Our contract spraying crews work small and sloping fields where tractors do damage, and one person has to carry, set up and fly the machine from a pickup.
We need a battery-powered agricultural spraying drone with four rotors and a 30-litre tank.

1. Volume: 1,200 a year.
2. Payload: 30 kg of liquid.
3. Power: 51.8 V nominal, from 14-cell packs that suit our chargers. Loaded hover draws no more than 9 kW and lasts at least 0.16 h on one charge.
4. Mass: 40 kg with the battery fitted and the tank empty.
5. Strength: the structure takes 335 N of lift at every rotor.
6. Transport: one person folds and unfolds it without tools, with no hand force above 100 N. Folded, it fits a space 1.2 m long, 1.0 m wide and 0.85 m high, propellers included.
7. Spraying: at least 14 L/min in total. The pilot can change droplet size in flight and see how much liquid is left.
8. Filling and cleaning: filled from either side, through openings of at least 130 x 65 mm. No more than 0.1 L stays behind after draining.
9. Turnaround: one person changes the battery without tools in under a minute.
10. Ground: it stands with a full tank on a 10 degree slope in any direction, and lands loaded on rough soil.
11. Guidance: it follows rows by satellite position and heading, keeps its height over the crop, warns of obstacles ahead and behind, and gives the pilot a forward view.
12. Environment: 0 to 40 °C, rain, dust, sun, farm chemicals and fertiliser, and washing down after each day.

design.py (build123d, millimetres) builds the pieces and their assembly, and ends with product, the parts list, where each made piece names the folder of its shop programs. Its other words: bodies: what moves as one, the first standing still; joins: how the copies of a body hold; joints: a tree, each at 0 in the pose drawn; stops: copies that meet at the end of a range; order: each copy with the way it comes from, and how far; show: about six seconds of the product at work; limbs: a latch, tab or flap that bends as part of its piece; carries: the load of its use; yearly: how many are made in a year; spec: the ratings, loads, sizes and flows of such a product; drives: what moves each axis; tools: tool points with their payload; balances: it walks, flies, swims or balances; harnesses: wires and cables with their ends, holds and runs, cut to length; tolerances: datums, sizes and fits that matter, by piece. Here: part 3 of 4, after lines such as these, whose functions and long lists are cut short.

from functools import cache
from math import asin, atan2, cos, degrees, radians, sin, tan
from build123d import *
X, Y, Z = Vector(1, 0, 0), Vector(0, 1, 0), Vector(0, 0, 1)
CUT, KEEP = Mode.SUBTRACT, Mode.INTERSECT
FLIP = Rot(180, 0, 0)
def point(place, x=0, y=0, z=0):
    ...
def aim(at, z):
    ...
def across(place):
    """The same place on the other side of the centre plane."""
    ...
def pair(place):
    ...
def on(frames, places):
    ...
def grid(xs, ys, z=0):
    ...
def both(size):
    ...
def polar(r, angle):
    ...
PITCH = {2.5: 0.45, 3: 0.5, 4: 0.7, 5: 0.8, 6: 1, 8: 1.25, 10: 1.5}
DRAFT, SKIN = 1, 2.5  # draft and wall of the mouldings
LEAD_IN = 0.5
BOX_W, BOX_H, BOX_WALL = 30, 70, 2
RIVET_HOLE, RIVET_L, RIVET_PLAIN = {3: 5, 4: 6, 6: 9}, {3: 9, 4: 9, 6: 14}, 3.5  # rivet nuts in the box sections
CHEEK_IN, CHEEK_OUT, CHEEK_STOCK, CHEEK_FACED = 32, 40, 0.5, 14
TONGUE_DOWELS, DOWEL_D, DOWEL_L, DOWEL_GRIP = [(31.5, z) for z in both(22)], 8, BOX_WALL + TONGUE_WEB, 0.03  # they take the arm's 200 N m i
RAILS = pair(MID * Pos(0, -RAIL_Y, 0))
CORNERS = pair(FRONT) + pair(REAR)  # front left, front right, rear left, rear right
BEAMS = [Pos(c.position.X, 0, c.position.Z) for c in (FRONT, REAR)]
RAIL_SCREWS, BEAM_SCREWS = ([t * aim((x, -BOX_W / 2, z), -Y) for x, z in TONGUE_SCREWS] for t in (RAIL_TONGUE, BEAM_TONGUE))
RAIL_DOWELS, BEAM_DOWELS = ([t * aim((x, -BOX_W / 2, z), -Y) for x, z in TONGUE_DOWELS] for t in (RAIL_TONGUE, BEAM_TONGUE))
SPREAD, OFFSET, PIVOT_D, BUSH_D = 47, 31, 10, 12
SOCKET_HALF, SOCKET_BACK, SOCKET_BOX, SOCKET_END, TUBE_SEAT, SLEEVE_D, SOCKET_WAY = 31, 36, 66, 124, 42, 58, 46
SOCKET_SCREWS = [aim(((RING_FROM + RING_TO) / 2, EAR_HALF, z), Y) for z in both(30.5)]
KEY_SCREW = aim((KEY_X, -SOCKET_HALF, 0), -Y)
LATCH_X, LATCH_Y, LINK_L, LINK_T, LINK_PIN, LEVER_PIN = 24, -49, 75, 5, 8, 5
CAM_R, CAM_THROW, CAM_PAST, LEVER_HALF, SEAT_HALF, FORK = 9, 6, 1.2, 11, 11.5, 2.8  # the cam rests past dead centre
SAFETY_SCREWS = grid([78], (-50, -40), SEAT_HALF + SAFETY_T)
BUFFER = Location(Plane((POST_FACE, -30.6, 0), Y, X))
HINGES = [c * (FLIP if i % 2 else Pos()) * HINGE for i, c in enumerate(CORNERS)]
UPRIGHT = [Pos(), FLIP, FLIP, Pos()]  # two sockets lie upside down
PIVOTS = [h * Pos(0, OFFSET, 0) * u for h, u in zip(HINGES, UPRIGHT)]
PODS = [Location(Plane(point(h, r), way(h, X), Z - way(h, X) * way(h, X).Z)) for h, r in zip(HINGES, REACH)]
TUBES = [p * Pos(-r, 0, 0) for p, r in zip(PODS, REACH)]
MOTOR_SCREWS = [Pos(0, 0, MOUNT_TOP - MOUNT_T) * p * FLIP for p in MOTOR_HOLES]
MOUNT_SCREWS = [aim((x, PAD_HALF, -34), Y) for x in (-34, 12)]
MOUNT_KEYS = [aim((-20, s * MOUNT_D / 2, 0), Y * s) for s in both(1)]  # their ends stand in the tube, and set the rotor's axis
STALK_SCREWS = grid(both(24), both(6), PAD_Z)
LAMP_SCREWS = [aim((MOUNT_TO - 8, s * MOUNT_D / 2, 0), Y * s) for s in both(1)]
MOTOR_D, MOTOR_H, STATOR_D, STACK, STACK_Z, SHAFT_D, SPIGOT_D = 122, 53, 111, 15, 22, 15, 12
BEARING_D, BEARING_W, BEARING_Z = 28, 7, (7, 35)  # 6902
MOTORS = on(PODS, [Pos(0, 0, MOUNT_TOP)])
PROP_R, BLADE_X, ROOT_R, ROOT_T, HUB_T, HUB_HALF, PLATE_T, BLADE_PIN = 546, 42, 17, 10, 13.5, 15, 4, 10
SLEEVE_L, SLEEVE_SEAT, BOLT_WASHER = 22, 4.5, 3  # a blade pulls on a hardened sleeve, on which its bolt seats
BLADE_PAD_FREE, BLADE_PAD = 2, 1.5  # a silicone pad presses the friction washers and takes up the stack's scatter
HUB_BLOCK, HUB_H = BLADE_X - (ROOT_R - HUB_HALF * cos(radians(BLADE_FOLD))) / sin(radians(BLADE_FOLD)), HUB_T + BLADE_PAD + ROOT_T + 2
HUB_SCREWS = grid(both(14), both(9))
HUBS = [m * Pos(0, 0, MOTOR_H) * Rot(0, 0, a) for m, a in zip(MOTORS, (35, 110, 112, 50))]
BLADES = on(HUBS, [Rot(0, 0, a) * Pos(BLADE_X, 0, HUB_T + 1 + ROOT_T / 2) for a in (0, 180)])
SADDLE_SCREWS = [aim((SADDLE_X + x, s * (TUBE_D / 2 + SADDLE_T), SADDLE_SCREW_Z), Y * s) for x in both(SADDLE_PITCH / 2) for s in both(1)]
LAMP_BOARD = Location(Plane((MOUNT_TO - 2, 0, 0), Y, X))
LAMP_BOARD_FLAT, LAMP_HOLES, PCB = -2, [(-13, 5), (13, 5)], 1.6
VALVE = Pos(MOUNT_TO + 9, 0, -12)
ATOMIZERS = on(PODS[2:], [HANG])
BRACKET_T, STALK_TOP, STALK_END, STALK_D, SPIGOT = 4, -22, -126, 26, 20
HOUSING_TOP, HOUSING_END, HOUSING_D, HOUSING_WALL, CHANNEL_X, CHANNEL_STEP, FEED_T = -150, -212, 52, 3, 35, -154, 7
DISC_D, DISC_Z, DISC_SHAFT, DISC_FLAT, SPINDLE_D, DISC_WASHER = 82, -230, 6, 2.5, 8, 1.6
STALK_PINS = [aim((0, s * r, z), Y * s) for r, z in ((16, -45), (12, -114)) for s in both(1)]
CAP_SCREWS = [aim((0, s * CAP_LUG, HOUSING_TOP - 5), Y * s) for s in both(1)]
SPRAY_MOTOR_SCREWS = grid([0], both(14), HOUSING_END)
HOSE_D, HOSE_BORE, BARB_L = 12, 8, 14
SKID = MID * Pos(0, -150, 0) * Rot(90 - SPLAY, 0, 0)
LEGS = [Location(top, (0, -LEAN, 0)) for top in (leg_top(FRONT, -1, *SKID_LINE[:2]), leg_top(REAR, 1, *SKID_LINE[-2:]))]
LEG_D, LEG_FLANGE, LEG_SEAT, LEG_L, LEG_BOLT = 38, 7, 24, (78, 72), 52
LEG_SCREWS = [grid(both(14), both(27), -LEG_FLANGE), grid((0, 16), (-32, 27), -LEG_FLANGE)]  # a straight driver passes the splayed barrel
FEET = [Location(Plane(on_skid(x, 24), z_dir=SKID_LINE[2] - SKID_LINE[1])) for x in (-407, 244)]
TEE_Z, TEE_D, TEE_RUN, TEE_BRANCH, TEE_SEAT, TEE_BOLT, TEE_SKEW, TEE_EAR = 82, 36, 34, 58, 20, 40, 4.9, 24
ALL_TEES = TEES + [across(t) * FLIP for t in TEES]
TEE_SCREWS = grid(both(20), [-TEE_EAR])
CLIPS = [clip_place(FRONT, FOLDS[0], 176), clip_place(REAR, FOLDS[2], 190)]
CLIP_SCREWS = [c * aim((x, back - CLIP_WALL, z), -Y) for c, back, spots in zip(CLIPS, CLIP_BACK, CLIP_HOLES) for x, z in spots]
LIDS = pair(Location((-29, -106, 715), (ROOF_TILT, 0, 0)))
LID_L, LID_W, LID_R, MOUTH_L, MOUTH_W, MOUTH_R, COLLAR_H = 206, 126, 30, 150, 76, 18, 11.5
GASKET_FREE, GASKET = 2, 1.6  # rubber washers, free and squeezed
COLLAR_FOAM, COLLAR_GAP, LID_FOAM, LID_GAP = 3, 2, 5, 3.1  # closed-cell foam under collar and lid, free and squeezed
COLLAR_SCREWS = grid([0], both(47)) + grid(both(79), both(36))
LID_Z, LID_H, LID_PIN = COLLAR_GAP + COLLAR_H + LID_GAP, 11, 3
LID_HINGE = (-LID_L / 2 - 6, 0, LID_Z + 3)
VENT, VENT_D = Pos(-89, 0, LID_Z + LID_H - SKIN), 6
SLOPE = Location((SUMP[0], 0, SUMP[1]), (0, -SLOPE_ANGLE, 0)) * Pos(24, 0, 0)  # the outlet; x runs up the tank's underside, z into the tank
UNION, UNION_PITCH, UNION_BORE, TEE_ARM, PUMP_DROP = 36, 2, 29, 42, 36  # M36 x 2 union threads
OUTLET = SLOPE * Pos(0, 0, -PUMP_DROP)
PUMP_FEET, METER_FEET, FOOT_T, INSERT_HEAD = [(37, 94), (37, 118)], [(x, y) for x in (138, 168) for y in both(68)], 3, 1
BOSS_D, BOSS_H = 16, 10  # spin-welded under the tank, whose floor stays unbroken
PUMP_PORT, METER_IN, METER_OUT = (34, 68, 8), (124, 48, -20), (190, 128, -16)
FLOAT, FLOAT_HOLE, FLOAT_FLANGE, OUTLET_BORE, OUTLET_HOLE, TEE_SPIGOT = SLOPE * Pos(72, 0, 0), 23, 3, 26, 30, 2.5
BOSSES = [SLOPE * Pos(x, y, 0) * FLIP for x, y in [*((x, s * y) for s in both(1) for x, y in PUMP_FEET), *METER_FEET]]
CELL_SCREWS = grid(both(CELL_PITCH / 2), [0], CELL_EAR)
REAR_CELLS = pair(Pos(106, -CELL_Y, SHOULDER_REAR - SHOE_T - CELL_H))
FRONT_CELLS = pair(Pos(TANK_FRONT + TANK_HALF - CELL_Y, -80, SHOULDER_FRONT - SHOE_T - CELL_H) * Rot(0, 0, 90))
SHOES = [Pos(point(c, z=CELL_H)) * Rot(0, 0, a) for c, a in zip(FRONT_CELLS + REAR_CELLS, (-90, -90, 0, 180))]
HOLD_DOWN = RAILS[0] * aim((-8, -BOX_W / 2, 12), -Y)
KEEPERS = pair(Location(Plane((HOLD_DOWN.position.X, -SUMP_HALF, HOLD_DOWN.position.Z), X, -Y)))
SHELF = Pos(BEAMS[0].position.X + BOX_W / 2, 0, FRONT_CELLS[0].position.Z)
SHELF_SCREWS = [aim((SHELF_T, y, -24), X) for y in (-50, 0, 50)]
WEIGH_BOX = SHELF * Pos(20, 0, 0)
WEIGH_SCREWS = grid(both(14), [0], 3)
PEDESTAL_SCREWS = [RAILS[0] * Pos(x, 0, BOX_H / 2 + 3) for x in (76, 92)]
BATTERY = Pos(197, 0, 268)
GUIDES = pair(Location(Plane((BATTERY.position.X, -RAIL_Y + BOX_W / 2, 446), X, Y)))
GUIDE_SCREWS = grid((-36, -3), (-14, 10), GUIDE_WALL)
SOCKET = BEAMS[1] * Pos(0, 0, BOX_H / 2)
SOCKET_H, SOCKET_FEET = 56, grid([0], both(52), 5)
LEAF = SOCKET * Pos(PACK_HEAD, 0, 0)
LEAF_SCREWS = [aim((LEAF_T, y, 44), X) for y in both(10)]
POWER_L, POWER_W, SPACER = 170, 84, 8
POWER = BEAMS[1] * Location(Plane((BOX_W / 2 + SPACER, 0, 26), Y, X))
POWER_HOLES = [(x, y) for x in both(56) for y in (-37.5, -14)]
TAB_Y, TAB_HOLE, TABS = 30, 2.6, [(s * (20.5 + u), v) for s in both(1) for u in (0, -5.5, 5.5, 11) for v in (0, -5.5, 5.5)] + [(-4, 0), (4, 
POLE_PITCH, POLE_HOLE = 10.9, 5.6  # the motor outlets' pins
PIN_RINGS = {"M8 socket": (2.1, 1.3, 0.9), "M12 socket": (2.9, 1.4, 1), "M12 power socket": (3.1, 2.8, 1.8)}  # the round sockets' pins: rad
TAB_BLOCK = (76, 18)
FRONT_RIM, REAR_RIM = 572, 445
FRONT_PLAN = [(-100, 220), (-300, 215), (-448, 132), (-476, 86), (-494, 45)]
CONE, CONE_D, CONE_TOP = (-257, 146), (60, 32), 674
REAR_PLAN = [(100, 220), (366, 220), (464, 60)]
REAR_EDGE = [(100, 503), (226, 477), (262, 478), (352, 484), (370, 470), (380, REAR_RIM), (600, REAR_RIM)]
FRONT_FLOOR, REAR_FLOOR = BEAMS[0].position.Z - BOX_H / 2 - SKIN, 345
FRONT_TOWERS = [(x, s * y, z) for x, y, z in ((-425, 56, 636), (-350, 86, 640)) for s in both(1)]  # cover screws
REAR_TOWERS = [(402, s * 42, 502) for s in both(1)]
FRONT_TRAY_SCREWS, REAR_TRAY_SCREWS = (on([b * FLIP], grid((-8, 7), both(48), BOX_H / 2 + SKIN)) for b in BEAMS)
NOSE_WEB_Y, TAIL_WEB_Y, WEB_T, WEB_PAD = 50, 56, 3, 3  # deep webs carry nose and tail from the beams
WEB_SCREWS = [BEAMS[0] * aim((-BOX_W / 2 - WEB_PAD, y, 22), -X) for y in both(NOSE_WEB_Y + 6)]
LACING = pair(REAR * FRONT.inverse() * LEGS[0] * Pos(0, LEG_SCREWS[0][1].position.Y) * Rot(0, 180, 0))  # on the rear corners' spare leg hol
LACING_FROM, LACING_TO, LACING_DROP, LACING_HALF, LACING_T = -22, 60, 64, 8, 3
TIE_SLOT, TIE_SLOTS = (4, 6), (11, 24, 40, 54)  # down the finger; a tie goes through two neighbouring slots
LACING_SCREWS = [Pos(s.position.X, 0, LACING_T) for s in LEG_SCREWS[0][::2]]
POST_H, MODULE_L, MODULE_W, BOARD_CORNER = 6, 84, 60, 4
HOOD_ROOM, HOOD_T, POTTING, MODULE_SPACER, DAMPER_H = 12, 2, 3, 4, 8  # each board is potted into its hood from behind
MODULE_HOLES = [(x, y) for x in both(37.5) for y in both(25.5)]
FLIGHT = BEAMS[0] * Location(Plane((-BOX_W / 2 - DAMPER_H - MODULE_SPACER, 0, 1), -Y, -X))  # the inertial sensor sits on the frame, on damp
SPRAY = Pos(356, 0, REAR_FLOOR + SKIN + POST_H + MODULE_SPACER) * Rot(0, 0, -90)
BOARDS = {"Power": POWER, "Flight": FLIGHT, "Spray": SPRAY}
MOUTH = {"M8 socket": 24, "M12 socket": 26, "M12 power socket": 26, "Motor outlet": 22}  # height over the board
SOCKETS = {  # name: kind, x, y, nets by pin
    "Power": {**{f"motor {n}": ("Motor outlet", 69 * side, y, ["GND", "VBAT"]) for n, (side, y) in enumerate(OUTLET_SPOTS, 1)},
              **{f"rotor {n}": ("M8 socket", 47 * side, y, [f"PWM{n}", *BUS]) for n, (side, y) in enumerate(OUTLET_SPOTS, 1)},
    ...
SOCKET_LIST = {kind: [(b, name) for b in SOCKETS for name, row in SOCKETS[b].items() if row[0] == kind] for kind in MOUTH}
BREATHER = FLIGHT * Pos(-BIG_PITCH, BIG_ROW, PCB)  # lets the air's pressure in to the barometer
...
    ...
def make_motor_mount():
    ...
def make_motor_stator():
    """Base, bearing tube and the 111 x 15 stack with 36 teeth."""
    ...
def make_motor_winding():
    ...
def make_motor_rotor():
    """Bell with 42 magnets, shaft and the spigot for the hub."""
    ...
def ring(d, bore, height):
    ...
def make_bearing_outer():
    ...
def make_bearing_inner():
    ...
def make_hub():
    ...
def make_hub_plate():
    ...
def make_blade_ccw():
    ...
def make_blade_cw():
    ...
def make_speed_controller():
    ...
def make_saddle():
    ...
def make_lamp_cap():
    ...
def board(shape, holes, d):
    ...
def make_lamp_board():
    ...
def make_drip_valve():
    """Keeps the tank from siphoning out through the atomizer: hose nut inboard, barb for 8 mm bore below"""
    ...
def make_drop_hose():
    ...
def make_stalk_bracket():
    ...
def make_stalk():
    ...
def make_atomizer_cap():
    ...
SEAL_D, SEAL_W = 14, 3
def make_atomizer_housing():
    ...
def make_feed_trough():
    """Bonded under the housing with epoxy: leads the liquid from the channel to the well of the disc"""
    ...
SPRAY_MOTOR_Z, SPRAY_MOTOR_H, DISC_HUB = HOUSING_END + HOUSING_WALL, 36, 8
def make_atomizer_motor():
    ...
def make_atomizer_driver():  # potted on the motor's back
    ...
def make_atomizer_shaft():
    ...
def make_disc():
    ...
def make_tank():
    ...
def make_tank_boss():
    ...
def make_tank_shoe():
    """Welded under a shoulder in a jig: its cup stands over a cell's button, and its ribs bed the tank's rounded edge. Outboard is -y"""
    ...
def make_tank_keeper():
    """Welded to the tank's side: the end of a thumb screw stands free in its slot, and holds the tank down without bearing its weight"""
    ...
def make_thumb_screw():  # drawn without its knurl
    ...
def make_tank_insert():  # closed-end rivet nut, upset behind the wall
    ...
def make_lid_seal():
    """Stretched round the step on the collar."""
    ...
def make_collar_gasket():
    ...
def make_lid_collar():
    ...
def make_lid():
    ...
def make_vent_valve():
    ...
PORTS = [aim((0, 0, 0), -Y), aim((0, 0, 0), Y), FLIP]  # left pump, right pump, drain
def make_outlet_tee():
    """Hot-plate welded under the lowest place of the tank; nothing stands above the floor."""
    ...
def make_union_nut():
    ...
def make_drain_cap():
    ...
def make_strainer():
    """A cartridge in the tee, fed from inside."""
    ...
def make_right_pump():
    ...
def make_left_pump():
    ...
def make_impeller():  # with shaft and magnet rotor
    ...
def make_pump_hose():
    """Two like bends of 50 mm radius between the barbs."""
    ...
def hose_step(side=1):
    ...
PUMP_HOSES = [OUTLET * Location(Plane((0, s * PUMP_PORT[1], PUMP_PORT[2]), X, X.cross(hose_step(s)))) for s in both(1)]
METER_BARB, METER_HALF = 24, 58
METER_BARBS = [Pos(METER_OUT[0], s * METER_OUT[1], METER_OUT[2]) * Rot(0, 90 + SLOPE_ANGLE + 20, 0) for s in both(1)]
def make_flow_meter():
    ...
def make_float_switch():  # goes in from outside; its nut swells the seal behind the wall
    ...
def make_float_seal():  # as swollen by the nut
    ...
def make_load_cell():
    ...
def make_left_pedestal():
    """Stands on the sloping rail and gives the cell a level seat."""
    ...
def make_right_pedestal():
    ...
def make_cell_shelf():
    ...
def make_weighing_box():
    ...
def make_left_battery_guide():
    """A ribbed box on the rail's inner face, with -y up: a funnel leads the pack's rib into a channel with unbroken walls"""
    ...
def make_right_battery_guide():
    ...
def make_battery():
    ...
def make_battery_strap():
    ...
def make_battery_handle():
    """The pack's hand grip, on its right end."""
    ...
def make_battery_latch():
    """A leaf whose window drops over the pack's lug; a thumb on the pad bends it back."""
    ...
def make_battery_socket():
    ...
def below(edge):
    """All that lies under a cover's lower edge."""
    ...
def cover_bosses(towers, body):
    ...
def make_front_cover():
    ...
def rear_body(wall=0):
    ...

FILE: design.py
def battery_way():
    with BuildPart() as p:
        along_z(outline(whole([(100, 260), (184, 260), (184, 131), (249, 131), (249, 57), (291, 57), (291, 21), (316, 21)])), 600, 440, taper=0.6)
    return p.part


def make_rear_cover():
    with BuildPart() as p:
        add(rear_body())
        add(rear_body(SKIN), mode=CUT)
        add(below(REAR_EDGE), mode=CUT)
        add(battery_way(), mode=CUT)
        add(cover_bosses(REAR_TOWERS, rear_body))
    return p.part

def tub(floor, floor_z, rim, rim_z):
    """A tray's faceted shell between its floor and its rim; their edges are parallel."""
    with BuildPart() as p:
        loft([(xy(z) * outline(whole(plan))).face() for plan, z in ((floor, floor_z), (rim, rim_z))], ruled=True)
        offset(amount=-SKIN, openings=p.faces().sort_by(Axis.Z)[-1], kind=Kind.INTERSECTION)
    return p.part


def web(y, side, root, tip):
    """An upright rib with that outline, drafted from its root's height to its tip's."""
    with BuildPart() as p:
        along_y(outline(side), y - WEB_T, y + WEB_T)
        along_z(span(-600, y - WEB_T / 2, 600, y + WEB_T / 2), root, tip, KEEP, 0.55)
    return p.part


def tray_fittings(floor, towers, screws, grommets):
    """Towers for the cover's screws, and the holes in the floor."""
    for x, y, z in towers:
        foot = 7 + (z - floor) * tan(radians(DRAFT))
        turned([(0, floor), (foot, floor), (7, z), (0, z)], Pos(x, y))
        turned([(0, floor), (foot - 2.2, floor), (4.8, z - SKIN), (2, z - SKIN), (2, z), (0, z)], Pos(x, y), CUT)
    for place, d in [*((s, 4.5) for s in screws), *grommets]:
        rod(Pos(place.position.X, place.position.Y, floor), d, 0, SKIN, CUT)


BEAM_FRONT, BEAM_REAR = BEAMS[0].position.X - BOX_W / 2, BEAMS[1].position.X + BOX_W / 2
FRONT_TRAY_EDGE = [(-600, FRONT_RIM), (-352, FRONT_RIM), (-330, FRONT_FLOOR + 12), (BEAM_FRONT - 2, FRONT_FLOOR + 12), (BEAM_FRONT - 1, FRONT_FLOOR + SKIN), (-100, FRONT_FLOOR + SKIN)]
REAR_TRAY_EDGE = [(100, 372), (345, 372), (380, REAR_RIM), (600, REAR_RIM)]
FRONT_TRAY_FLOOR = [(-222, 108), (-441, 108), (-446, 105.2), (-464, 75.6), (-480, 39.2)]
REAR_TRAY_FLOOR = [(BEAM_REAR + 9, 62), (404.2, 62), (420, 36.2)]
FLANGE_HALF, FLANGE_Z = 64, BEAMS[1].position.Z - BOX_H / 2


def make_front_tray():
    with BuildPart() as p:
        add(tub(FRONT_TRAY_FLOOR, FRONT_FLOOR, [(-219, 187), (-350, 187), *FRONT_PLAN[2:]], FRONT_RIM))
        add(below(FRONT_TRAY_EDGE), mode=KEEP)
        root, top = FRONT_FLOOR + 1, WEB_SCREWS[0].position.Z + 9
        for s, seat in zip(both(1), WEB_SCREWS):  # each web hangs by a pad from the front of the beam
            add(web(s * NOSE_WEB_Y, [(-412, root), (BEAM_FRONT, root), (BEAM_FRONT, top), (BEAM_FRONT - 12, top), (-412, root + 14)], root, top))
            with BuildPart():
                along_z(span(BEAM_FRONT - WEB_PAD - 0.56, s * NOSE_WEB_Y, BEAM_FRONT + 2, s * (NOSE_WEB_Y + 13)), root, top, taper=0.55)
                split(bisect_by=yz(BEAM_FRONT), keep=Keep.BOTTOM)
            rod(seat, 4.5, 1, -WEB_PAD, CUT)
        tray_fittings(FRONT_FLOOR, FRONT_TOWERS,
                      [*FRONT_TRAY_SCREWS, *on(RADAR_ANGLES[:1], ANGLE_SCREWS), *on([RADIO, RTK], UNIT_SCREWS), *on([CAMERA], CAMERA_SCREWS)],
                      [*((g, GROMMET_HOLE) for g in GROMMETS[:2]), *((w, 8.2) for w in WHIPS)])
    return p.part


def rear_tray_limit():
    """All that lies under the rear tray's upper edge."""
    with BuildPart() as p:
        add(below(REAR_TRAY_EDGE))
        along_z(span(200, -FLANGE_HALF, BEAM_REAR + 12, FLANGE_HALF), 360, FLANGE_Z, taper=3)
    return p.part


def make_rear_tray():
    with BuildPart() as p:
        add(tub(REAR_TRAY_FLOOR, REAR_FLOOR, [(BEAM_REAR + 4, 184), (388, 184), REAR_PLAN[-1]], REAR_RIM))
        add(rear_tray_limit(), mode=KEEP)
        along_z(span(BEAM_REAR - BOX_W + 1, -FLANGE_HALF + 3, BEAM_REAR + 8, FLANGE_HALF - 3), FLANGE_Z - SKIN, FLANGE_Z)  # flange under the beam
        root, wall, tower = REAR_FLOOR + 1, REAR_TRAY_FLOOR[0][0], REAR_TOWERS[0][0] - 4
        for y in both(TAIL_WEB_Y):  # each web runs from under the flange through the front wall to the towers
            add(web(y, [(BEAM_REAR - BOX_W + 2, FLANGE_Z - 1), (BEAM_REAR - BOX_W + 3, FLANGE_Z - 9), (wall + 0.5, root + 2), (wall - 1.5, FLANGE_Z - 1)], FLANGE_Z - 1, root))
            add(web(y, [(wall + 1.5, root), (tower, root), (tower, root + 14), (wall - 0.5, FLANGE_Z - 10)], root, FLANGE_Z))
        along_z(span(tower - 1.2, -TAIL_WEB_Y - 2, tower + 1.2, TAIL_WEB_Y + 2), root, root + 15, taper=DRAFT)
        tray_fittings(REAR_FLOOR, REAR_TOWERS, [*on(RADAR_ANGLES[1:], ANGLE_SCREWS), *on(RADARS[2:], RADAR_SCREWS)], [*((g, GROMMET_HOLE) for g in GROMMETS[2:]), WEEP])
        for h in MODULE_HOLES:
            post = SPRAY * Pos(*h, -MODULE_SPACER)
            rod(post, 6.4, -POST_H, 0, taper=DRAFT)
            rod(post, 2.3, -POST_H - 0.7, 0, CUT)
        drill(under(REAR_TRAY_SCREWS, 0, 4.5, SKIN))
    return p.part


# ---------------------------------------------------------------- boards, modules, sensors and aerials
def board_edge(length, width):
    x, y, c = length / 2, width / 2, BOARD_CORNER
    return whole([(-x, y - c), (c - x, y), (x - c, y), (x, y - c)])


def pin_ring(kind, count):
    return [polar(PIN_RINGS[kind][0], -90 + 360 * k / count) for k in range(count)]


def power_pins(module, kind="M12 power socket"):
    return [hole(Pos(x + u, y + v, PCB), PIN_RINGS[kind][2], PCB) for k, x, y, nets in SOCKETS[module].values() if k == kind for u, v in pin_ring(kind, len(nets))]


def make_power_board():
    with BuildPart() as p:
        add(board(outline(board_edge(POWER_L, POWER_W)), POWER_HOLES, 3.2))
        with Locations(*((x, TAB_Y + y) for x, y in TABS)):
            Hole(TAB_HOLE / 2)
        with Locations(*((x + u, y) for kind, x, y, _ in SOCKETS["Power"].values() if kind == "Motor outlet" for u in both(POLE_PITCH / 2))):
            Hole(POLE_HOLE / 2)
        drill(power_pins("Power"))
    return p.part


def make_flight_board():
    return board(outline(board_edge(MODULE_L, MODULE_W)), MODULE_HOLES, 3.2)


def make_spray_board():
    with BuildPart() as p:
        add(make_flight_board())
        drill(power_pins("Spray"))
    return p.part


BARREL, OUTLET_NECK, HOOD_PLAY, WELL_D, SPACER_D = {"M8 socket": 8, "M12 socket": 12, "M12 power socket": 12}, (22, 12), 0.3, 6.4, 7


def hood_plan(length, width, grow=0):
    return oblong(length + 2 * (HOOD_PLAY + grow), width + 2 * (HOOD_PLAY + grow), 6 + grow)


def hood(length, width, holes, sockets):
    """A potting shell: the board lies on the floors of its screw wells, and its sockets seal in the roof"""
    roof = PCB + HOOD_ROOM
    with BuildPart() as p:
        along_z(hood_plan(length, width, HOOD_T), -POTTING, roof + HOOD_T, taper=DRAFT)
        fillet(p.edges().group_by(Axis.Z)[-1], 1)
        along_z(hood_plan(length, width), -POTTING, roof, CUT, DRAFT)
        for h in holes:
            rod(Pos(*h), WELL_D + 2 * HOOD_T + 0.8, roof, PCB, taper=DRAFT)
            rod(Pos(*h), WELL_D + 0.4, roof + HOOD_T, PCB + HOOD_T, CUT, DRAFT)
            rod(Pos(*h), 3.2, PCB, PCB + HOOD_T, CUT)
        for kind, x, y, _ in sockets.values():
            along_z(Pos(x, y) * (disc(BARREL[kind] + 0.3) if kind in BARREL else oblong(*(size + 0.3 for size in OUTLET_NECK), 4)), roof, roof + HOOD_T, CUT)
    return p.part


def make_module_hood():
    return hood(MODULE_L, MODULE_W, MODULE_HOLES, SOCKETS["Spray"])


def make_power_hood():
    return hood(POWER_L, POWER_W, POWER_HOLES, SOCKETS["Power"])


def potting(length, width, holes):
    with BuildPart() as p:
        along_z(hood_plan(length, width), -POTTING, 0, taper=DRAFT)
        for h in holes:
            rod(Pos(*h), SPACER_D, -POTTING, 0, CUT)
    return p.part


def make_module_potting():
    return potting(MODULE_L, MODULE_W, MODULE_HOLES)


def make_power_potting():
    with BuildPart() as p:
        add(potting(POWER_L, POWER_W, POWER_HOLES))
        along_z(Pos(0, TAB_Y) * oblong(*TAB_BLOCK), -POTTING, 0, CUT)
    return p.part


def round_socket(kind):
    """Soldered in the board."""
    r, top = BARREL[kind] / 2, MOUTH[kind]
    with BuildPart() as p:
        turned([(0, 0), (1.3 * r, 0), (1.3 * r, HOOD_ROOM), (r, HOOD_ROOM), (r, top - LEAD_IN), (r - LEAD_IN, top), (0.7 * r, top), (0.7 * r, top - 9), (0, top - 9)])
    return p.part


def socket_nut(d):
    with BuildPart() as p:
        along_z(hexagon(1.25 * d), 0, 2.5)
        rod(Pos(), d, 0, 2.5, CUT)
    return p.part


def make_motor_outlet():
    with BuildPart() as p:
        along_z(oblong(*(size + 3 for size in OUTLET_NECK), 5), 0, HOOD_ROOM)
        along_z(oblong(*OUTLET_NECK, 4), HOOD_ROOM, MOUTH["Motor outlet"])
    return p.part


def make_breather():
    with BuildPart() as p:
        turned([(0, HOOD_ROOM - 4), (7.8, HOOD_ROOM - 4), (7.8, HOOD_ROOM), (6, HOOD_ROOM), (6, HOOD_ROOM + 7), (0, HOOD_ROOM + 7)])
    return p.part


def make_damper():
    with BuildPart() as p:
        turned([(0, -8), (1.5, -8), (1.5, 0), (4, 0), (4, DAMPER_H), (1.5, DAMPER_H), (1.5, DAMPER_H - 3.2), (0, DAMPER_H - 3.2)])
    return p.part


def make_lacing_bar():
    """The arms' leads are tied to its finger, so that folding doesn't pull on their plugs"""
    t, low = LACING_T, LACING_T - LACING_DROP
    with BuildPart() as p:
        along_y(outline([(LACING_FROM, 0), (LACING_FROM, t), (LACING_TO, t, 2 * t), (LACING_TO, low), (LACING_TO - t, low), (LACING_TO - t, 0, t)]), *both(LACING_HALF))
        drill([hole(s, 5.5, t) for s in LACING_SCREWS])
        for drop in TIE_SLOTS:
            pulled(Location((LACING_TO - t, 0, -drop), (0, 90, 0)), oblong(*TIE_SLOT, 1), t, CUT)
    return p.part


UNIT_L, UNIT_W, UNIT_H = 40, 46, 16


def sealed_unit():
    with BuildPart() as p:
        along_z(oblong(UNIT_L, UNIT_W, 3), 0, UNIT_H)
        chamfer(p.edges().group_by(Axis.Z)[-1], 1)
        drill(under([s * FLIP for s in UNIT_SCREWS], SKIN, 4, 8))
    return p.part


def make_radio():
    return sealed_unit()


def make_rtk_receiver():
    return sealed_unit()


def make_radar():
    with BuildPart() as p:
        along_z(oblong(RADAR_W + 16, RADAR_W, 8), 0, 5)
        along_z(oblong(RADAR_W, RADAR_W - 2, 6), 5, RADAR_T, taper=6)
        drill([hole(s * FLIP, 4, 9) for s in RADAR_SCREWS])
    return p.part


ANGLE_HALF = 28


def angle_holes():
    return under(ANGLE_SCREWS, SKIN, 4, ANGLE_T, "tap")


def make_radar_angle():
    with BuildPart() as p:
        t = ANGLE_T
        along_y(outline([(0, 0, 2 * t), (-ANGLE_FOOT, 0), (-ANGLE_FOOT, -t), (-t, -t, t), (-t, -ANGLE_L), (0, -ANGLE_L)]), *both(ANGLE_HALF))
        drill([*angle_holes(), *(hole(RADAR_SEAT * s, 4.5, t) for s in RADAR_SCREWS)])
    return p.part


def make_camera():
    with BuildPart() as p:
        along_z(oblong(26, 34, 4), 0, -28)
        turned([(0, 0), (10, 0), (10, 22), (8, 22), (7, 20), (0, 21)], Pos(0, 0, -14) * Rot(0, -100, 0))
        drill(under(CAMERA_SCREWS, SKIN, 4, 8))
    return p.part


def bar_outline():
    reach = BAR_SCREWS[0].position.X + 8
    return outline(whole([(-13, CONE[1] + 13, 10), (13, CONE[1] + 13, 10), (13, 85, 10), (reach, 68, 10)]))


def bar_holes():
    return [hole(Pos(0, y, BAR_T), 6, BAR_T, "tap") for y in both(CONE[1])]


def make_aerial_bar():
    with BuildPart() as p:
        along_z(bar_outline(), 0, BAR_T)
        drill([*bar_holes(), *(hole(s, 4.5, BAR_T) for s in BAR_SCREWS)])
    return p.part


def make_rtk_aerial():  # under the cover's cones
    with BuildPart() as p:
        turned([(0, -AERIAL_STUD), (3, -AERIAL_STUD), (3, 0), (12, 0), (12, 20), (10, 76, 5), (0, 76)])
    return p.part


def make_whip_aerial():
    with BuildPart() as p:
        turned([(0, 11), (4, 11), (4, 0), (7.5, 0), (7.5, -42, 3), (0, -42)])
        turned([(0, 2), (5, 2), (5, -60), (6.5, -66), (6, -158, 4), (0, -158)], Pos(0, 0, -38) * Rot(0, 8, 0))
    return p.part


def make_grommet():
    r = GROMMET_HOLE / 2
    with BuildPart() as p:
        turned([(5, -2), (r + 2, -2, 1), (r + 2, 0), (r, 0), (r, SKIN), (r + 2, SKIN), (r + 2, SKIN + 2, 1), (5, SKIN + 2)])
    return p.part


# ---------------------------------------------------------------- standard parts
HEADS = {"ISO4762": {3: (5.5, 3, 2.5), 4: (7, 4, 3), 5: (8.5, 5, 4), 6: (10, 6, 5)},
         "ISO7380": {3: (5.7, 1.65, 2), 4: (7.6, 2.2, 2.5), 5: (9.5, 2.75, 3), 6: (10.5, 3.3, 4)},
         "TAPPING": {2.2: (4.2, 1.8, 1.3), 2.9: (5.5, 2.4, 1.8), 3.5: (6.6, 2.9, 2.2), 4.2: (8, 3.5, 2.6)}}  # head diameter, height, drive
NUTS = {"ISO10511 M4": (4, 7, 3.2, 5), "ISO7040 M5": (5, 8, 4.7, 6.2), "ISO7040 M6": (6, 10, 5.2, 7), "ISO7040 M8": (8, 13, 6.8, 9.2),
        "ISO4035 M6": (6, 10, 3, 3), "ISO4035 M8": (8, 13, 4, 4), "ISO4035 M10": (10, 16, 5, 5)}  # thread, flats, hexagon's height, height


@cache
def screw(name):
    kind, size = name.split()
    d, length = map(float, size.lstrip("M").split("x"))
    head, high, drive = HEADS[kind][d]
    crown = {"ISO4762": [(head / 2, 0.9 * high), (0.45 * head, high)], "ISO7380": [(head / 2, 0.15 * high), (0.45 * head, 0.42 * high), (0.33 * head, 0.8 * high), (0.23 * head, high)],
             "TAPPING": [(head / 2, 0.58 * high), (0.33 * head, high)]}[kind]
    tip = [(0.1 * d, -length), (d / 2, 0.8 * d - length)] if kind == "TAPPING" else [(0.38 * d, -length), (d / 2, 0.12 * d - length)]
    with BuildPart() as p:
        turned([(0, -length), *tip, (d / 2, 0), (head / 2, 0), *crown, (0, high)])
        along_z(hexagon(drive), high, 0.45 * high, CUT)
    return p.part


def nut(name):
    d, flats, body, high = NUTS[name]
    with BuildPart() as p:
        along_z(hexagon(flats), 0, body)
        rod(Pos(), 0.92 * flats, 0, high)
        rod(Pos(), d, 0, high, CUT)
    return p.part


def dowel(d, length):
    with BuildPart() as p:
        rod(Pos(), d, 0, length)
        chamfer(p.edges().filter_by(GeomType.CIRCLE), 0.1 * d)
    return p.part


def make_bush():
    with BuildPart() as p:
        bore, r = PIVOT_D / 2 + 0.01, BUSH_D / 2
        turned([(bore, -9), (r - LEAD_IN, -9), (r, -8), (r, 0), (9, 0), (9, 0.6), (8.4, 0.95), (bore + LEAD_IN, 0.95), (bore, 0.95 - LEAD_IN)])
    return p.part


# ---------------------------------------------------------------- where each copy stands
SOCKET_PLACES = {kind: [BOARDS[b] * Pos(*SOCKETS[b][name][1:3], PCB) for b, name in rows] for kind, rows in SOCKET_LIST.items()}
ON_HOOD = [Pos(0, 0, HOOD_ROOM + HOOD_T)]
LATCH = Pos(LATCH_X, LATCH_Y, 0)
LEVER = LATCH * Pos(LINK_L, 0, 0)
PLACES = {
    "Left rail": RAILS[:1], "Right rail": RAILS[1:], "Front beam": BEAMS[:1], "Rear beam": BEAMS[1:],
    "Corner A": CORNERS[::2], "Corner B": CORNERS[1::2],
    "Rail screw": at_corners(RAIL_SCREWS), "Beam screw": at_corners(BEAM_SCREWS), "Rail dowel": seats((at_corners(RAIL_DOWELS), DOWEL_L)), "Beam dowel": seats((at_corners(BEAM_DOWELS), DOWEL_L)),
    "Rail rivet nut": sides(RAIL_RIVETS), "Beam rivet nut": BEAM_RIVETS[0] + BEAM_RIVETS[1], "Board rivet nut": BOARD_RIVETS[0] + BOARD_RIVETS[1],
    "Left high clip": CLIPS[:1], "Right high clip": [across(CLIPS[0])], "Left low clip": CLIPS[1:], "Right low clip": [across(CLIPS[1])],
    "Clip liner": [place for c in CLIPS for place in (c, across(c) * FLIP)], "Clip screw": sides(CLIP_SCREWS),

    "Front left leg socket": LEGS[:1], "Front right leg socket": [across(LEGS[0])], "Rear left leg socket": LEGS[1:], "Rear right leg socket": [across(LEGS[1])],
    "Leg screw": sides([leg * s * FLIP for leg, screws in zip(LEGS, LEG_SCREWS) for s in screws]),
    "Leg bolt": sides([leg_bolt(0), leg_bolt(1)]), "Leg nut": on(sides([leg_bolt(0), leg_bolt(1)]), [Pos(0, 0, -LEG_D - 2) * FLIP]),
    "Skid": [SKID, across(SKID) * FLIP], "Foot": sides(FEET), "Front cross tube": CROSS_TUBES[:1], "Rear cross tube": CROSS_TUBES[1:],
    "Tee cap": ALL_TEES, "Tee base": ALL_TEES, "Tee screw": on(ALL_TEES, on(TEE_SCREWS, [Pos(0, 0, 4)])),
    "Tee bolt": on(ALL_TEES, [TEE_BOLT_AT]), "Tee nut": on(ALL_TEES, [TEE_BOLT_AT * Pos(0, 0, -TEE_D - 1) * FLIP]),

    "Arm socket": HINGES, "Bush": on(PIVOTS, on([Pos(), FLIP], [Pos(0, 0, SOCKET_HALF)])), "Pivot pin": on(PIVOTS, [Pos(0, 0, CHEEK_OUT)]),
    "Pivot washer": on(PIVOTS, [FLIP * Pos(0, 0, CHEEK_OUT)]), "Pivot nut": on(PIVOTS, [FLIP * Pos(0, 0, CHEEK_OUT + 1.6)]),
    "Socket screw": on(HINGES, SOCKET_SCREWS), "Key screw": on(HINGES, [KEY_SCREW]),
    "Latch pin": [h * LATCH * u * Pos(0, 0, -CHEEK_OUT) for h, u in zip(HINGES, UPRIGHT)],
    "Latch spacer": on(HINGES, on([LATCH, LATCH * FLIP], [Pos(0, 0, LINK_T / 2 + 0.25)])), "Latch link": on(HINGES, [LATCH * Pos(0, 0, -LINK_T / 2)]),
    "Latch lever": on(HINGES, [LEVER]), "Lever pin": on(HINGES, [LEVER * Pos(0, 0, -LEVER_HALF)]), "Latch buffer": on(HINGES, [BUFFER]),
    "Safety catch": HINGES, "Catch screw": on(HINGES, SAFETY_SCREWS),
    "Front arm tube": TUBES[:2], "Rear arm tube": TUBES[2:],

    "Motor mount": PODS, "Mount screw": on(PODS, MOUNT_SCREWS), "Mount key screw": on(PODS, MOUNT_KEYS), "Motor screw": on(PODS, MOTOR_SCREWS),
    "Motor stator": MOTORS, "Motor winding": MOTORS, "Motor rotor": on(HUBS, [Pos(0, 0, -MOTOR_H)]),
    "Bearing outer": on(MOTORS, [Pos(0, 0, z) for z in BEARING_Z]), "Bearing inner": on(MOTORS, [Pos(0, 0, z) for z in BEARING_Z]),
    "Speed controller": PODS, "Saddle": PODS, "Saddle screw": on(PODS, SADDLE_SCREWS),
    "Hub": HUBS, "Hub plate": on(HUBS, [Pos(0, 0, HUB_H)]), "Hub screw": on(HUBS, on(HUB_SCREWS, [Pos(0, 0, HUB_H + PLATE_T)])),
    "Blade CW": BLADES[:2] + BLADES[6:], "Blade CCW": BLADES[2:6],
    "Blade washer": on(BLADES, [Pos(0, 0, -ROOT_T / 2 - 1), Pos(0, 0, ROOT_T / 2)]), "Blade sleeve": on(BLADES, [Pos(0, 0, -ROOT_T / 2 - 1 - SLEEVE_SEAT)]),
    "Blade pad": on(BLADES, [Pos(0, 0, ROOT_T / 2 + 1)]),
    "Bolt washer": on(BLADES, [Pos(0, 0, ROOT_T / 2 + 1 + BLADE_PAD + PLATE_T)]), "Blade bolt": on(BLADES, [Pos(0, 0, ROOT_T / 2 + 1 + BLADE_PAD + PLATE_T + BOLT_WASHER)]),
    "Lamp cap": PODS, "Lamp screw": on(PODS, LAMP_SCREWS), "Lamp board": on(PODS, [LAMP_BOARD]),
    "Lamp board screw": on(PODS, [LAMP_BOARD * Pos(*h) * FLIP for h in LAMP_HOLES]),

    "Drip valve": on(PODS[2:], [VALVE]), "Drop hose": PODS[2:],
    "Hose clip": [*on(ATOMIZERS, [Pos(CHANNEL_X, 0, HOUSING_TOP + 5)]), *on(PODS[2:], [VALVE * Pos(0, 0, -17)]),
                  *on(PUMP_HOSES, [aim((PUMP_PORT[0] + 4, 0, 0), X), aim((METER_IN[0] - 4, hose_step().length, 0), -X)])],
    "Stalk bracket": ATOMIZERS, "Bracket screw": on(PODS[2:], on(STALK_SCREWS, [FLIP * Pos(0, 0, BRACKET_T)])),
    "Stalk": ATOMIZERS, "Stalk screw": on(ATOMIZERS, STALK_PINS[:2]), "Stalk end screw": on(ATOMIZERS, STALK_PINS[2:]),
    "Atomizer cap": ATOMIZERS, "Cap screw": on(ATOMIZERS, CAP_SCREWS), "Atomizer housing": ATOMIZERS, "Feed trough": ATOMIZERS,
    "Atomizer motor": ATOMIZERS, "Atomizer driver": ATOMIZERS, "Atomizer shaft": ATOMIZERS,
    "Atomizer screw": on(ATOMIZERS, on(SPRAY_MOTOR_SCREWS, [FLIP])), "Shaft seal": on(ATOMIZERS, [Pos(0, 0, HOUSING_END)]),
    "Disc": on(ATOMIZERS, [Pos(0, 0, DISC_Z)]), "Disc washer": on(ATOMIZERS, [Pos(0, 0, DISC_Z + DISC_HUB)]), "Disc nut": on(ATOMIZERS, [Pos(0, 0, DISC_Z) * FLIP]),

    "Tank": [Pos()], "Tank insert": on(LIDS, COLLAR_SCREWS), "Tank boss": BOSSES,
    "Tank shoe": SHOES, "Tank keeper": KEEPERS, "Tank rivet nut": pair(HOLD_DOWN), "Thumb screw": pair(HOLD_DOWN),
    "Lid collar": LIDS, "Collar screw": on(LIDS, on(COLLAR_SCREWS, [Pos(0, 0, INSERT_HEAD + FOOT_T)])),
    "Collar gasket": LIDS, "Lid seal": on(LIDS, [Pos(0, 0, COLLAR_GAP + COLLAR_H)]), "Lid": LIDS, "Vent valve": on(LIDS, [VENT]),
    "Lid pin": on(LIDS, [Pos(*LID_HINGE) * aim((0, -30, 0), Y)]),
    "Outlet tee": [OUTLET], "Strainer": [OUTLET],
    "Union gasket": on([OUTLET], on(PORTS, [Pos(0, 0, TEE_ARM)])), "Union nut": on([OUTLET], PORTS[:2]), "Drain cap": on([OUTLET], PORTS[2:]),
    "Left pump": [OUTLET], "Right pump": [OUTLET], "Impeller": on([OUTLET], PORTS[:2]), "Pump hose": PUMP_HOSES,
    "Flow meter": [SLOPE], "Hose nut": on([SLOPE], on(METER_BARBS, [Pos(0, 0, 16)])), "Insert screw": on(BOSSES, [Pos(0, 0, BOSS_H + FOOT_T)]),
    "Float switch": [FLOAT], "Float seal": [FLOAT], "Float nut": [FLOAT * FLIP * Pos(0, 0, FLOAT_FLANGE)],

    "Load cell": FRONT_CELLS + REAR_CELLS, "Front cell screw": on(FRONT_CELLS, CELL_SCREWS), "Rear cell screw": on(REAR_CELLS, CELL_SCREWS),
    "Left pedestal": REAR_CELLS[:1], "Right pedestal": REAR_CELLS[1:], "Pedestal screw": sides(PEDESTAL_SCREWS),

    "Cell shelf": [SHELF], "Shelf screw": on([SHELF], SHELF_SCREWS), "Weighing box": [WEIGH_BOX], "Weighing box screw": on([WEIGH_BOX], WEIGH_SCREWS),

    "Left battery guide": GUIDES[:1], "Right battery guide": GUIDES[1:], "Guide screw": sides(on(GUIDES[:1], GUIDE_SCREWS)),
    "Battery": [BATTERY], "Battery strap": [BATTERY], "Battery handle": [BATTERY], "Battery socket": [SOCKET], "Battery socket screw": on([SOCKET], SOCKET_FEET),
    "Battery latch": [LEAF], "Battery latch screw": on([LEAF], LEAF_SCREWS),
    "Power board": [POWER], "Power board spacer": [POWER * Pos(*h, -SPACER) for h in POWER_HOLES], "Power board screw": [POWER * Pos(*h, PCB + HOOD_T) for h in POWER_HOLES],
    "Power hood": [POWER], "Power potting": [POWER], **SOCKET_PLACES, "Breather": [BREATHER], "M8 socket nut": on(SOCKET_PLACES["M8 socket"], ON_HOOD),
    "M12 socket nut": on([*SOCKET_PLACES["M12 socket"], *SOCKET_PLACES["M12 power socket"], BREATHER], ON_HOOD),
    "Lacing bar": LACING, "Lacing screw": on(LACING, LACING_SCREWS),

    "Front cover": [Pos()], "Rear cover": [Pos()], "Front tray": [Pos()], "Rear tray": [Pos()], "Tray screw": FRONT_TRAY_SCREWS + REAR_TRAY_SCREWS + WEB_SCREWS,
    "Cover screw": [Pos(x, y, z - SKIN) * FLIP for x, y, z in FRONT_TOWERS + REAR_TOWERS],
    "Flight board": [FLIGHT], "Spray board": [SPRAY], "Module hood": [FLIGHT, SPRAY], "Module potting": [FLIGHT, SPRAY],
    "Module spacer": on([FLIGHT, SPRAY], [Pos(*h, -MODULE_SPACER) for h in MODULE_HOLES]), "Damper": BOARD_RIVETS[0],
    "Damper screw": [FLIGHT * Pos(*h, PCB + HOOD_T) for h in MODULE_HOLES], "Module screw": [SPRAY * Pos(*h, PCB + HOOD_T) for h in MODULE_HOLES],
    "Radio": [RADIO], "RTK receiver": [RTK], "Camera": [CAMERA], "Radar": RADARS, "Radar angle": RADAR_ANGLES,
    "Unit screw": [*on([RADIO, RTK], on(UNIT_SCREWS, [FLIP])), *on([CAMERA], CAMERA_SCREWS), *on(RADAR_ANGLES, ANGLE_SCREWS), *on(RADARS[2:], on(RADAR_SCREWS, [FLIP * Pos(0, 0, SKIN)]))],
    "Radar screw": on(RADARS[:2], on(RADAR_SCREWS, [FLIP * Pos(0, 0, ANGLE_T)])), "Grommet": GROMMETS,
    "Aerial bar": [AERIAL_BAR], "Bar spacer": on([AERIAL_BAR], on(BAR_SCREWS, [Pos(0, 0, -BAR_T - BAR_POST)])), "Bar screw": on([AERIAL_BAR], BAR_SCREWS),
    "RTK aerial": on([AERIAL_BAR], grid([0], both(CONE[1]), BAR_T)), "Jam nut": on([AERIAL_BAR], on(grid([0], both(CONE[1])), [FLIP])),
    "Whip aerial": WHIPS, "Aerial nut": on(WHIPS, [Pos(0, 0, SKIN)]),
}


def copies(name, piece=None):
    piece = piece or (nut if FASTENERS[name] in NUTS else screw)(FASTENERS[name])
    return [place * piece for place in PLACES[name]]


FASTENERS = {  # machine screws without a lock nut are bought with a locking patch
    "Rail screw": "ISO7380 M6x10", "Beam screw": "ISO7380 M6x10", "Clip screw": "ISO7380 M4x12", "Leg screw": "ISO4762 M5x14", "Leg bolt": "ISO7380 M6x50", "Leg nut": "ISO7040 M6",
    "Tee screw": "TAPPING 3.5x13", "Tee bolt": "ISO7380 M4x45", "Tee nut": "ISO10511 M4", "Pivot nut": "ISO7040 M8", "Socket screw": "ISO4762 M5x20", "Key screw": "ISO7380 M5x8",
    "Mount screw": "ISO4762 M5x20", "Motor screw": "ISO4762 M5x12", "Saddle screw": "ISO7380 M4x8", "Hub screw": "ISO7380 M4x40", "Blade bolt": "ISO4762 M6x35", "Lamp screw": "ISO7380 M3x6",
    "Lamp board screw": "TAPPING 2.2x9.5", "Bracket screw": "ISO7380 M4x10", "Stalk screw": "ISO7380 M3x12", "Stalk end screw": "ISO7380 M3x8", "Cap screw": "ISO7380 M3x10",
    "Atomizer screw": "ISO7380 M3x8", "Disc nut": "ISO7040 M5", "Collar screw": "ISO7380 M4x12", "Insert screw": "ISO7380 M4x10", "Float nut": "ISO4035 M10",
    "Front cell screw": "ISO7380 M4x10", "Rear cell screw": "TAPPING 4.2x16", "Pedestal screw": "ISO7380 M4x12", "Shelf screw": "ISO7380 M4x12", "Weighing box screw": "ISO7380 M3x8",
    "Guide screw": "ISO7380 M4x12", "Battery socket screw": "ISO7380 M4x16", "Power board screw": "ISO7380 M3x20", "Tray screw": "ISO7380 M4x12", "Cover screw": "TAPPING 3.5x13",
    "Module screw": "TAPPING 2.9x13", "Unit screw": "ISO7380 M4x8", "Radar screw": "ISO7380 M4x10", "Bar screw": "ISO7380 M4x30", "Jam nut": "ISO4035 M6", "Aerial nut": "ISO4035 M8",
    "Catch screw": "ISO7380 M3x10", "Mount key screw": "ISO7380 M4x6", "Battery latch screw": "ISO7380 M4x10", "Damper screw": "ISO7380 M3x10", "Lacing screw": "ISO7380 M5x10",
}

if __name__ == "__main__":
    assembly = Compound(children=[
        *copies("Left rail", make_left_rail()),  # Left rail
        *copies("Right rail", make_right_rail()),  # Right rail
        *copies("Front beam", make_front_beam()),  # Front beam
        *copies("Rear beam", make_rear_beam()),  # Rear beam
        *copies("Corner A", make_corner_a()),  # Corner A
        *copies("Corner B", make_corner_b()),  # Corner B
        *copies("Rail screw"),  # Rail screw
        *copies("Beam screw"),  # Beam screw
        *copies("Rail dowel", dowel(DOWEL_D, DOWEL_L)),  # Rail dowel
        *copies("Beam dowel", dowel(DOWEL_D, DOWEL_L)),  # Beam dowel
        *copies("Rail rivet nut", rivet_nut(4)),  # Rail rivet nut
        *copies("Beam rivet nut", rivet_nut(4)),  # Beam rivet nut
        *copies("Board rivet nut", rivet_nut(3)),  # Board rivet nut
        *copies("Left high clip", make_left_high_clip()),  # Left high clip
        *copies("Right high clip", make_right_high_clip()),  # Right high clip
        *copies("Left low clip", make_left_low_clip()),  # Left low clip
        *copies("Right low clip", make_right_low_clip()),  # Right low clip
        *copies("Clip liner", make_clip_liner()),  # Clip liner
        *copies("Clip screw"),  # Clip screw
        *copies("Front left leg socket", make_front_left_leg_socket()),  # Front left leg socket
        *copies("Front right leg socket", make_front_right_leg_socket()),  # Front right leg socket
        *copies("Rear left leg socket", make_rear_left_leg_socket()),  # Rear left leg socket
        *copies("Rear right leg socket", make_rear_right_leg_socket()),  # Rear right leg socket
        *copies("Leg screw"),  # Leg screw
        *copies("Leg bolt"),  # Leg bolt
        *copies("Leg nut"),  # Leg nut
        *copies("Skid", make_skid()),  # Skid
        *copies("Foot", make_foot()),  # Foot
        *copies("Front cross tube", make_front_cross_tube()),  # Front cross tube
        *copies("Rear cross tube", make_rear_cross_tube()),  # Rear cross tube
        *copies("Tee cap", make_tee_cap()),  # Tee cap
        *copies("Tee base", make_tee_base()),  # Tee base
        *copies("Tee screw"),  # Tee screw
        *copies("Tee bolt"),  # Tee bolt
        *copies("Tee nut"),  # Tee nut
        *copies("Arm socket", make_arm_socket()),  # Arm socket
        *copies("Bush", make_bush()),  # Bush
        *copies("Pivot pin", make_pivot_pin()),  # Pivot pin
        *copies("Pivot washer", ring(16, 8.4, 1.6)),  # Pivot washer
        *copies("Pivot nut"),  # Pivot nut
        *copies("Socket screw"),  # Socket screw
        *copies("Key screw"),  # Key screw
        *copies("Latch pin", dowel(LINK_PIN, 2 * CHEEK_OUT)),  # Latch pin
        *copies("Latch spacer", ring(12, LINK_PIN + 0.2, 28.5)),  # Latch spacer
        *copies("Latch link", make_latch_link()),  # Latch link
        *copies("Latch lever", make_latch_lever()),  # Latch lever
        *copies("Lever pin", dowel(LEVER_PIN, 2 * LEVER_HALF)),  # Lever pin
        *copies("Latch buffer", make_latch_buffer()),  # Latch buffer
        *copies("Safety catch", make_safety_catch()),  # Safety catch
        *copies("Catch screw"),  # Catch screw
        *copies("Front arm tube", make_front_arm_tube()),  # Front arm tube
        *copies("Rear arm tube", make_rear_arm_tube()),  # Rear arm tube
        *copies("Motor mount", make_motor_mount()),  # Motor mount
        *copies("Mount screw"),  # Mount screw
        *copies("Mount key screw"),  # Mount key screw
        *copies("Motor screw"),  # Motor screw
        *copies("Motor stator", make_motor_stator()),  # Motor stator
        *copies("Motor winding", make_motor_winding()),  # Motor winding
        *copies("Motor rotor", make_motor_rotor()),  # Motor rotor
        *copies("Bearing outer", make_bearing_outer()),  # Bearing outer
        *copies("Bearing inner", make_bearing_inner()),  # Bearing inner
        *copies("Speed controller", make_speed_controller()),  # Speed controller
        *copies("Saddle", make_saddle()),  # Saddle
        *copies("Saddle screw"),  # Saddle screw
        *copies("Hub", make_hub()),  # Hub
        *copies("Hub plate", make_hub_plate()),  # Hub plate
        *copies("Hub screw"),  # Hub screw
        *copies("Blade CW", make_blade_cw()),  # Blade CW
        *copies("Blade CCW", make_blade_ccw()),  # Blade CCW
        *copies("Blade washer", ring(28, BLADE_PIN + 0.2, 1)),  # Blade washer
        *copies("Blade pad", ring(28, BLADE_PIN + 0.2, BLADE_PAD_FREE)),  # Blade pad
        *copies("Blade sleeve", ring(BLADE_PIN - 0.04, 6.2, SLEEVE_L)),  # Blade sleeve
        *copies("Bolt washer", ring(17, 6.4, BOLT_WASHER)),  # Bolt washer
        *copies("Blade bolt"),  # Blade bolt
        *copies("Lamp cap", make_lamp_cap()),  # Lamp cap
        *copies("Lamp screw"),  # Lamp screw
        *copies("Lamp board", make_lamp_board()),  # Lamp board
        *copies("Lamp board screw"),  # Lamp board screw
        *copies("Drip valve", make_drip_valve()),  # Drip valve
        *copies("Drop hose", make_drop_hose()),  # Drop hose
        *copies("Hose clip", ring(HOSE_D + 1.4, HOSE_D, 5)),  # Hose clip
        *copies("Stalk bracket", make_stalk_bracket()),  # Stalk bracket
        *copies("Bracket screw"),  # Bracket screw
        *copies("Stalk", make_stalk()),  # Stalk
        *copies("Stalk screw"),  # Stalk screw
        *copies("Stalk end screw"),  # Stalk end screw
        *copies("Atomizer cap", make_atomizer_cap()),  # Atomizer cap
        *copies("Cap screw"),  # Cap screw
        *copies("Atomizer housing", make_atomizer_housing()),  # Atomizer housing
        *copies("Feed trough", make_feed_trough()),  # Feed trough
        *copies("Atomizer motor", make_atomizer_motor()),  # Atomizer motor
        *copies("Atomizer driver", make_atomizer_driver()),  # Atomizer driver
        *copies("Atomizer shaft", make_atomizer_shaft()),  # Atomizer shaft
        *copies("Atomizer screw"),  # Atomizer screw
        *copies("Shaft seal", ring(SEAL_D, SPINDLE_D, SEAL_W)),  # Shaft seal
        *copies("Disc", make_disc()),  # Disc
        *copies("Disc washer", ring(12, 6.4, DISC_WASHER)),  # Disc washer
        *copies("Disc nut"),  # Disc nut
        *copies("Tank", make_tank()),  # Tank
        *copies("Tank insert", make_tank_insert()),  # Tank insert
        *copies("Tank boss", make_tank_boss()),  # Tank boss
        *copies("Tank shoe", make_tank_shoe()),  # Tank shoe
        *copies("Tank keeper", make_tank_keeper()),  # Tank keeper
        *copies("Tank rivet nut", rivet_nut(6)),  # Tank rivet nut
        *copies("Thumb screw", make_thumb_screw()),  # Thumb screw
        *copies("Lid collar", make_lid_collar()),  # Lid collar
        *copies("Collar screw"),  # Collar screw
        *copies("Collar gasket", make_collar_gasket()),  # Collar gasket
        *copies("Lid seal", make_lid_seal()),  # Lid seal
        *copies("Lid", make_lid()),  # Lid
        *copies("Vent valve", make_vent_valve()),  # Vent valve
        *copies("Lid pin", dowel(LID_PIN, 60)),  # Lid pin
        *copies("Outlet tee", make_outlet_tee()),  # Outlet tee
        *copies("Strainer", make_strainer()),  # Strainer
        *copies("Union gasket", ring(UNION - 3, 27, GASKET_FREE)),  # Union gasket
        *copies("Union nut", make_union_nut()),  # Union nut
        *copies("Drain cap", make_drain_cap()),  # Drain cap
        *copies("Left pump", make_left_pump()),  # Left pump
        *copies("Right pump", make_right_pump()),  # Right pump
        *copies("Impeller", make_impeller()),  # Impeller
        *copies("Pump hose", make_pump_hose()),  # Pump hose
        *copies("Flow meter", make_flow_meter()),  # Flow meter
        *copies("Hose nut", ring(16, HOSE_BORE, METER_BARB - 16)),  # Hose nut
        *copies("Insert screw"),  # Insert screw
        *copies("Float switch", make_float_switch()),  # Float switch
        *copies("Float seal", make_float_seal()),  # Float seal
        *copies("Float nut"),  # Float nut
        *copies("Load cell", make_load_cell()),  # Load cell
        *copies("Front cell screw"),  # Front cell screw
        *copies("Rear cell screw"),  # Rear cell screw
        *copies("Left pedestal", make_left_pedestal()),  # Left pedestal
        *copies("Right pedestal", make_right_pedestal()),  # Right pedestal
        *copies("Pedestal screw"),  # Pedestal screw
        *copies("Cell shelf", make_cell_shelf()),  # Cell shelf
        *copies("Shelf screw"),  # Shelf screw
        *copies("Weighing box", make_weighing_box()),  # Weighing box
        *copies("Weighing box screw"),  # Weighing box screw
        *copies("Left battery guide", make_left_battery_guide()),  # Left battery guide
        *copies("Right battery guide", make_right_battery_guide()),  # Right battery guide
        *copies("Guide screw"),  # Guide screw
        *copies("Battery", make_battery()),  # Battery
        *copies("Battery strap", make_battery_strap()),  # Battery strap
        *copies("Battery handle", make_battery_handle()),  # Battery handle
        *copies("Battery socket", make_battery_socket()),  # Battery socket
        *copies("Battery socket screw"),  # Battery socket screw
        *copies("Battery latch", make_battery_latch()),  # Battery latch
        *copies("Battery latch screw"),  # Battery latch screw
        *copies("Power board", make_power_board()),  # Power board
        *copies("Power board spacer", ring(SPACER_D, 3.2, SPACER)),  # Power board spacer
        *copies("Power board screw"),  # Power board screw
        *copies("Front cover", make_front_cover()),  # Front cover
        *copies("Rear cover", make_rear_cover()),  # Rear cover
        *copies("Front tray", make_front_tray()),  # Front tray
        *copies("Rear tray", make_rear_tray()),  # Rear tray
        *copies("Tray screw"),  # Tray screw
        *copies("Cover screw"),  # Cover screw
        *copies("Flight board", make_flight_board()),  # Flight board
        *copies("Spray board", make_spray_board()),  # Spray board
        *copies("Module hood", make_module_hood()),  # Module hood
        *copies("Module screw"),  # Module screw
        *copies("Module potting", make_module_potting()),  # Module potting
        *copies("Module spacer", ring(SPACER_D, 3.2, MODULE_SPACER)),  # Module spacer
        *copies("Power hood", make_power_hood()),  # Power hood
        *copies("Power potting", make_power_potting()),  # Power potting
        *copies("M8 socket", round_socket("M8 socket")),  # M8 socket
        *copies("M12 socket", round_socket("M12 socket")),  # M12 socket
        *copies("M12 power socket", round_socket("M12 power socket")),  # M12 power socket
        *copies("Motor outlet", make_motor_outlet()),  # Motor outlet
        *copies("M8 socket nut", socket_nut(8)),  # M8 socket nut
        *copies("M12 socket nut", socket_nut(12)),  # M12 socket nut
        *copies("Breather", make_breather()),  # Breather
        *copies("Damper", make_damper()),  # Damper
        *copies("Damper screw"),  # Damper screw
        *copies("Lacing bar", make_lacing_bar()),  # Lacing bar
        *copies("Lacing screw"),  # Lacing screw
        *copies("Radio", make_radio()),  # Radio
        *copies("RTK receiver", make_rtk_receiver()),  # RTK receiver
        *copies("Camera", make_camera()),  # Camera
        *copies("Radar", make_radar()),  # Radar
        *copies("Radar angle", make_radar_angle()),  # Radar angle
        *copies("Unit screw"),  # Unit screw
        *copies("Radar screw"),  # Radar screw
        *copies("Grommet", make_grommet()),  # Grommet
        *copies("Aerial bar", make_aerial_bar()),  # Aerial bar
        *copies("Bar spacer", ring(10, 4.3, BAR_POST)),  # Bar spacer
        *copies("Bar screw"),  # Bar screw
        *copies("RTK aerial", make_rtk_aerial()),  # RTK aerial
        *copies("Jam nut"),  # Jam nut
        *copies("Whip aerial", make_whip_aerial()),  # Whip aerial
        *copies("Aerial nut"),  # Aerial nut
    ])


# ---------------------------------------------------------------- the product
def made(material, finish, *names, **more):
    return {n: {"folder": n.lower().replace(" ", "_"), "material": material, "finish": finish, **more} for n in names}


def unit(name, material, finish, grams, *threads):
    return {"bought": name, "material": material, "finish": finish, "grams": grams, **({"threads": [t for ts in threads for t in ts]} if threads else {})}


def threads(places, d, start, end, male=False, pitch=None):
    return [{"male": male, "d": d, "pitch": pitch or PITCH[d], "from": point(p, z=start), "to": point(p, z=end)} for p in places]


BLACK, GREY, ANODISED = "black plastic", "#9b9da6 plastic", "black anodised"
MOTOR = "brushless outrunner motor 11115, 95 KV, 59 V, 2600 W, 4425 W peak, with two 6902 bearings"
SPRAY_MOTOR = "brushless atomizer motor 38 mm with driver, 59 V 250 W, 16000 rpm, IP67"
PUMP = "impeller pump with brushless motor, driver and union nut, 59 V 60 W, 8 L/min"
METER = "two-channel flow meter with knurled hose nuts, 12 V, 10 L/min a channel"  # drawn without their knurls
PACK = "lithium battery pack 14S 51.8 V 30 Ah with protection, thermistor, fuse and precharge switch"
PIECES = {
    **made("aluminium 6061-T6", ANODISED, "Left rail", "Right rail", "Front beam", "Rear beam", "Skid", "Front cross tube", "Rear cross tube", "Motor mount", "Hub", "Hub plate", "Cell shelf", "Aerial bar"),
    **made("aluminium A356", "black paint", "Corner A", "Corner B", "Arm socket", "Latch lever", "Front left leg socket", "Front right leg socket", "Rear left leg socket", "Rear right leg socket"),
    **made("aluminium 5052-H32", ANODISED, "Saddle", "Radar angle", "Lacing bar"),
    **made("stainless steel 304", "stainless steel", "Latch link"), **made("stainless steel 420", "stainless steel", "Pivot pin"),
    **made("PA6-GF30", BLACK, "Left high clip", "Right high clip", "Left low clip", "Right low clip", "Tee cap", "Tee base", "Stalk bracket", "Safety catch",
           "Left pedestal", "Right pedestal", "Left battery guide", "Right battery guide"),
    **made("PA6-GF30 V0", BLACK, "Module hood", "Power hood"),
    **made("PP-GF30", BLACK, "Atomizer cap", "Lid collar"), **made("aluminium A380", "black paint", "Atomizer housing"), **made("PBT-GF30", BLACK, "Feed trough"),
    **made("PP", BLACK, "Lid"), **made("acetal (POM)", BLACK, "Battery latch"),
    **made("HDPE", BLACK, "Outlet tee", threads=threads(PORTS, UNION, TEE_ARM - 14, TEE_ARM, True, UNION_PITCH)),
    **made("PP-GF30", BLACK, "Drain cap", threads=threads([Pos()], UNION, TEE_ARM - 11, TEE_ARM, False, UNION_PITCH)),
    **made("acetal (POM)", "grey plastic", "Disc"), **made("PC", "#d9f2dc plastic", "Lamp cap"), **made("HDPE", "white plastic", "Tank", "Tank shoe", "Tank keeper"),
    **made("ASA", GREY, "Front cover", "Rear cover", "Front tray", "Rear tray"),
    **made("rubber EPDM", "black rubber", "Clip liner", "Stalk", "Latch buffer"), **made("rubber EPDM", "#5c6062 plastic", "Foot"),
    **made("foam", "black rubber", "Collar gasket", "Lid seal"),  # closed-cell EPDM
    **made("FR4", "green", "Power board", "Flight board", "Spray board", "Lamp board"),
    **{name: {"bought": size, "material": "stainless steel 304", "finish": "stainless steel"} for name, size in FASTENERS.items()},
    "Rail screw": {"bought": FASTENERS["Rail screw"], "material": "stainless steel 304", "finish": "blackened steel"},
    "Pivot washer": {"bought": "ISO7089 M8", "material": "stainless steel 304", "finish": "stainless steel"},
    "Disc washer": {"bought": "ISO7089 M6", "material": "stainless steel 316", "finish": "stainless steel"},
    "Bolt washer": unit("thick washer 6.4 x 17 x 3, DIN 7349, stainless", "stainless steel 304", "stainless steel", 4.6),
    "Lid pin": unit("hinge pin 3 x 60, knurled at one end, stainless", "stainless steel 304", "stainless steel", 3.3),  # drawn without its knurl
    "Latch pin": unit("hardened dowel pin 8 m6 x 80, ISO 8734, stainless C1", "stainless steel 420", "stainless steel", 31),
    "Rail dowel": unit("dowel pin 8 m6 x 10, ISO 2338, stainless, blackened", "stainless steel 304", "blackened steel", 3.9),
    "Beam dowel": unit("dowel pin 8 m6 x 10, ISO 2338, stainless", "stainless steel 304", "stainless steel", 3.9),
    "Lever pin": unit("hardened dowel pin 5 m6 x 22, ISO 8734, stainless C1", "stainless steel 420", "stainless steel", 3.3),
    **{name: {**unit(f"knurled thin-head rivet nut M{m}, stainless", "stainless steel 304", "stainless steel", grams, threads([Pos()], m, -RIVET_PLAIN, -RIVET_L[m])), "set": True}
       for name, m, grams in (("Rail rivet nut", 4, 1), ("Beam rivet nut", 4, 1), ("Board rivet nut", 3, 0.75), ("Tank rivet nut", 6, 3))},
    "Bush": unit("flanged plain bush 10 x 12 x 10, flange 18, plastic", "filled pa6 with solid lubricant", "dark grey plastic", 0.7),
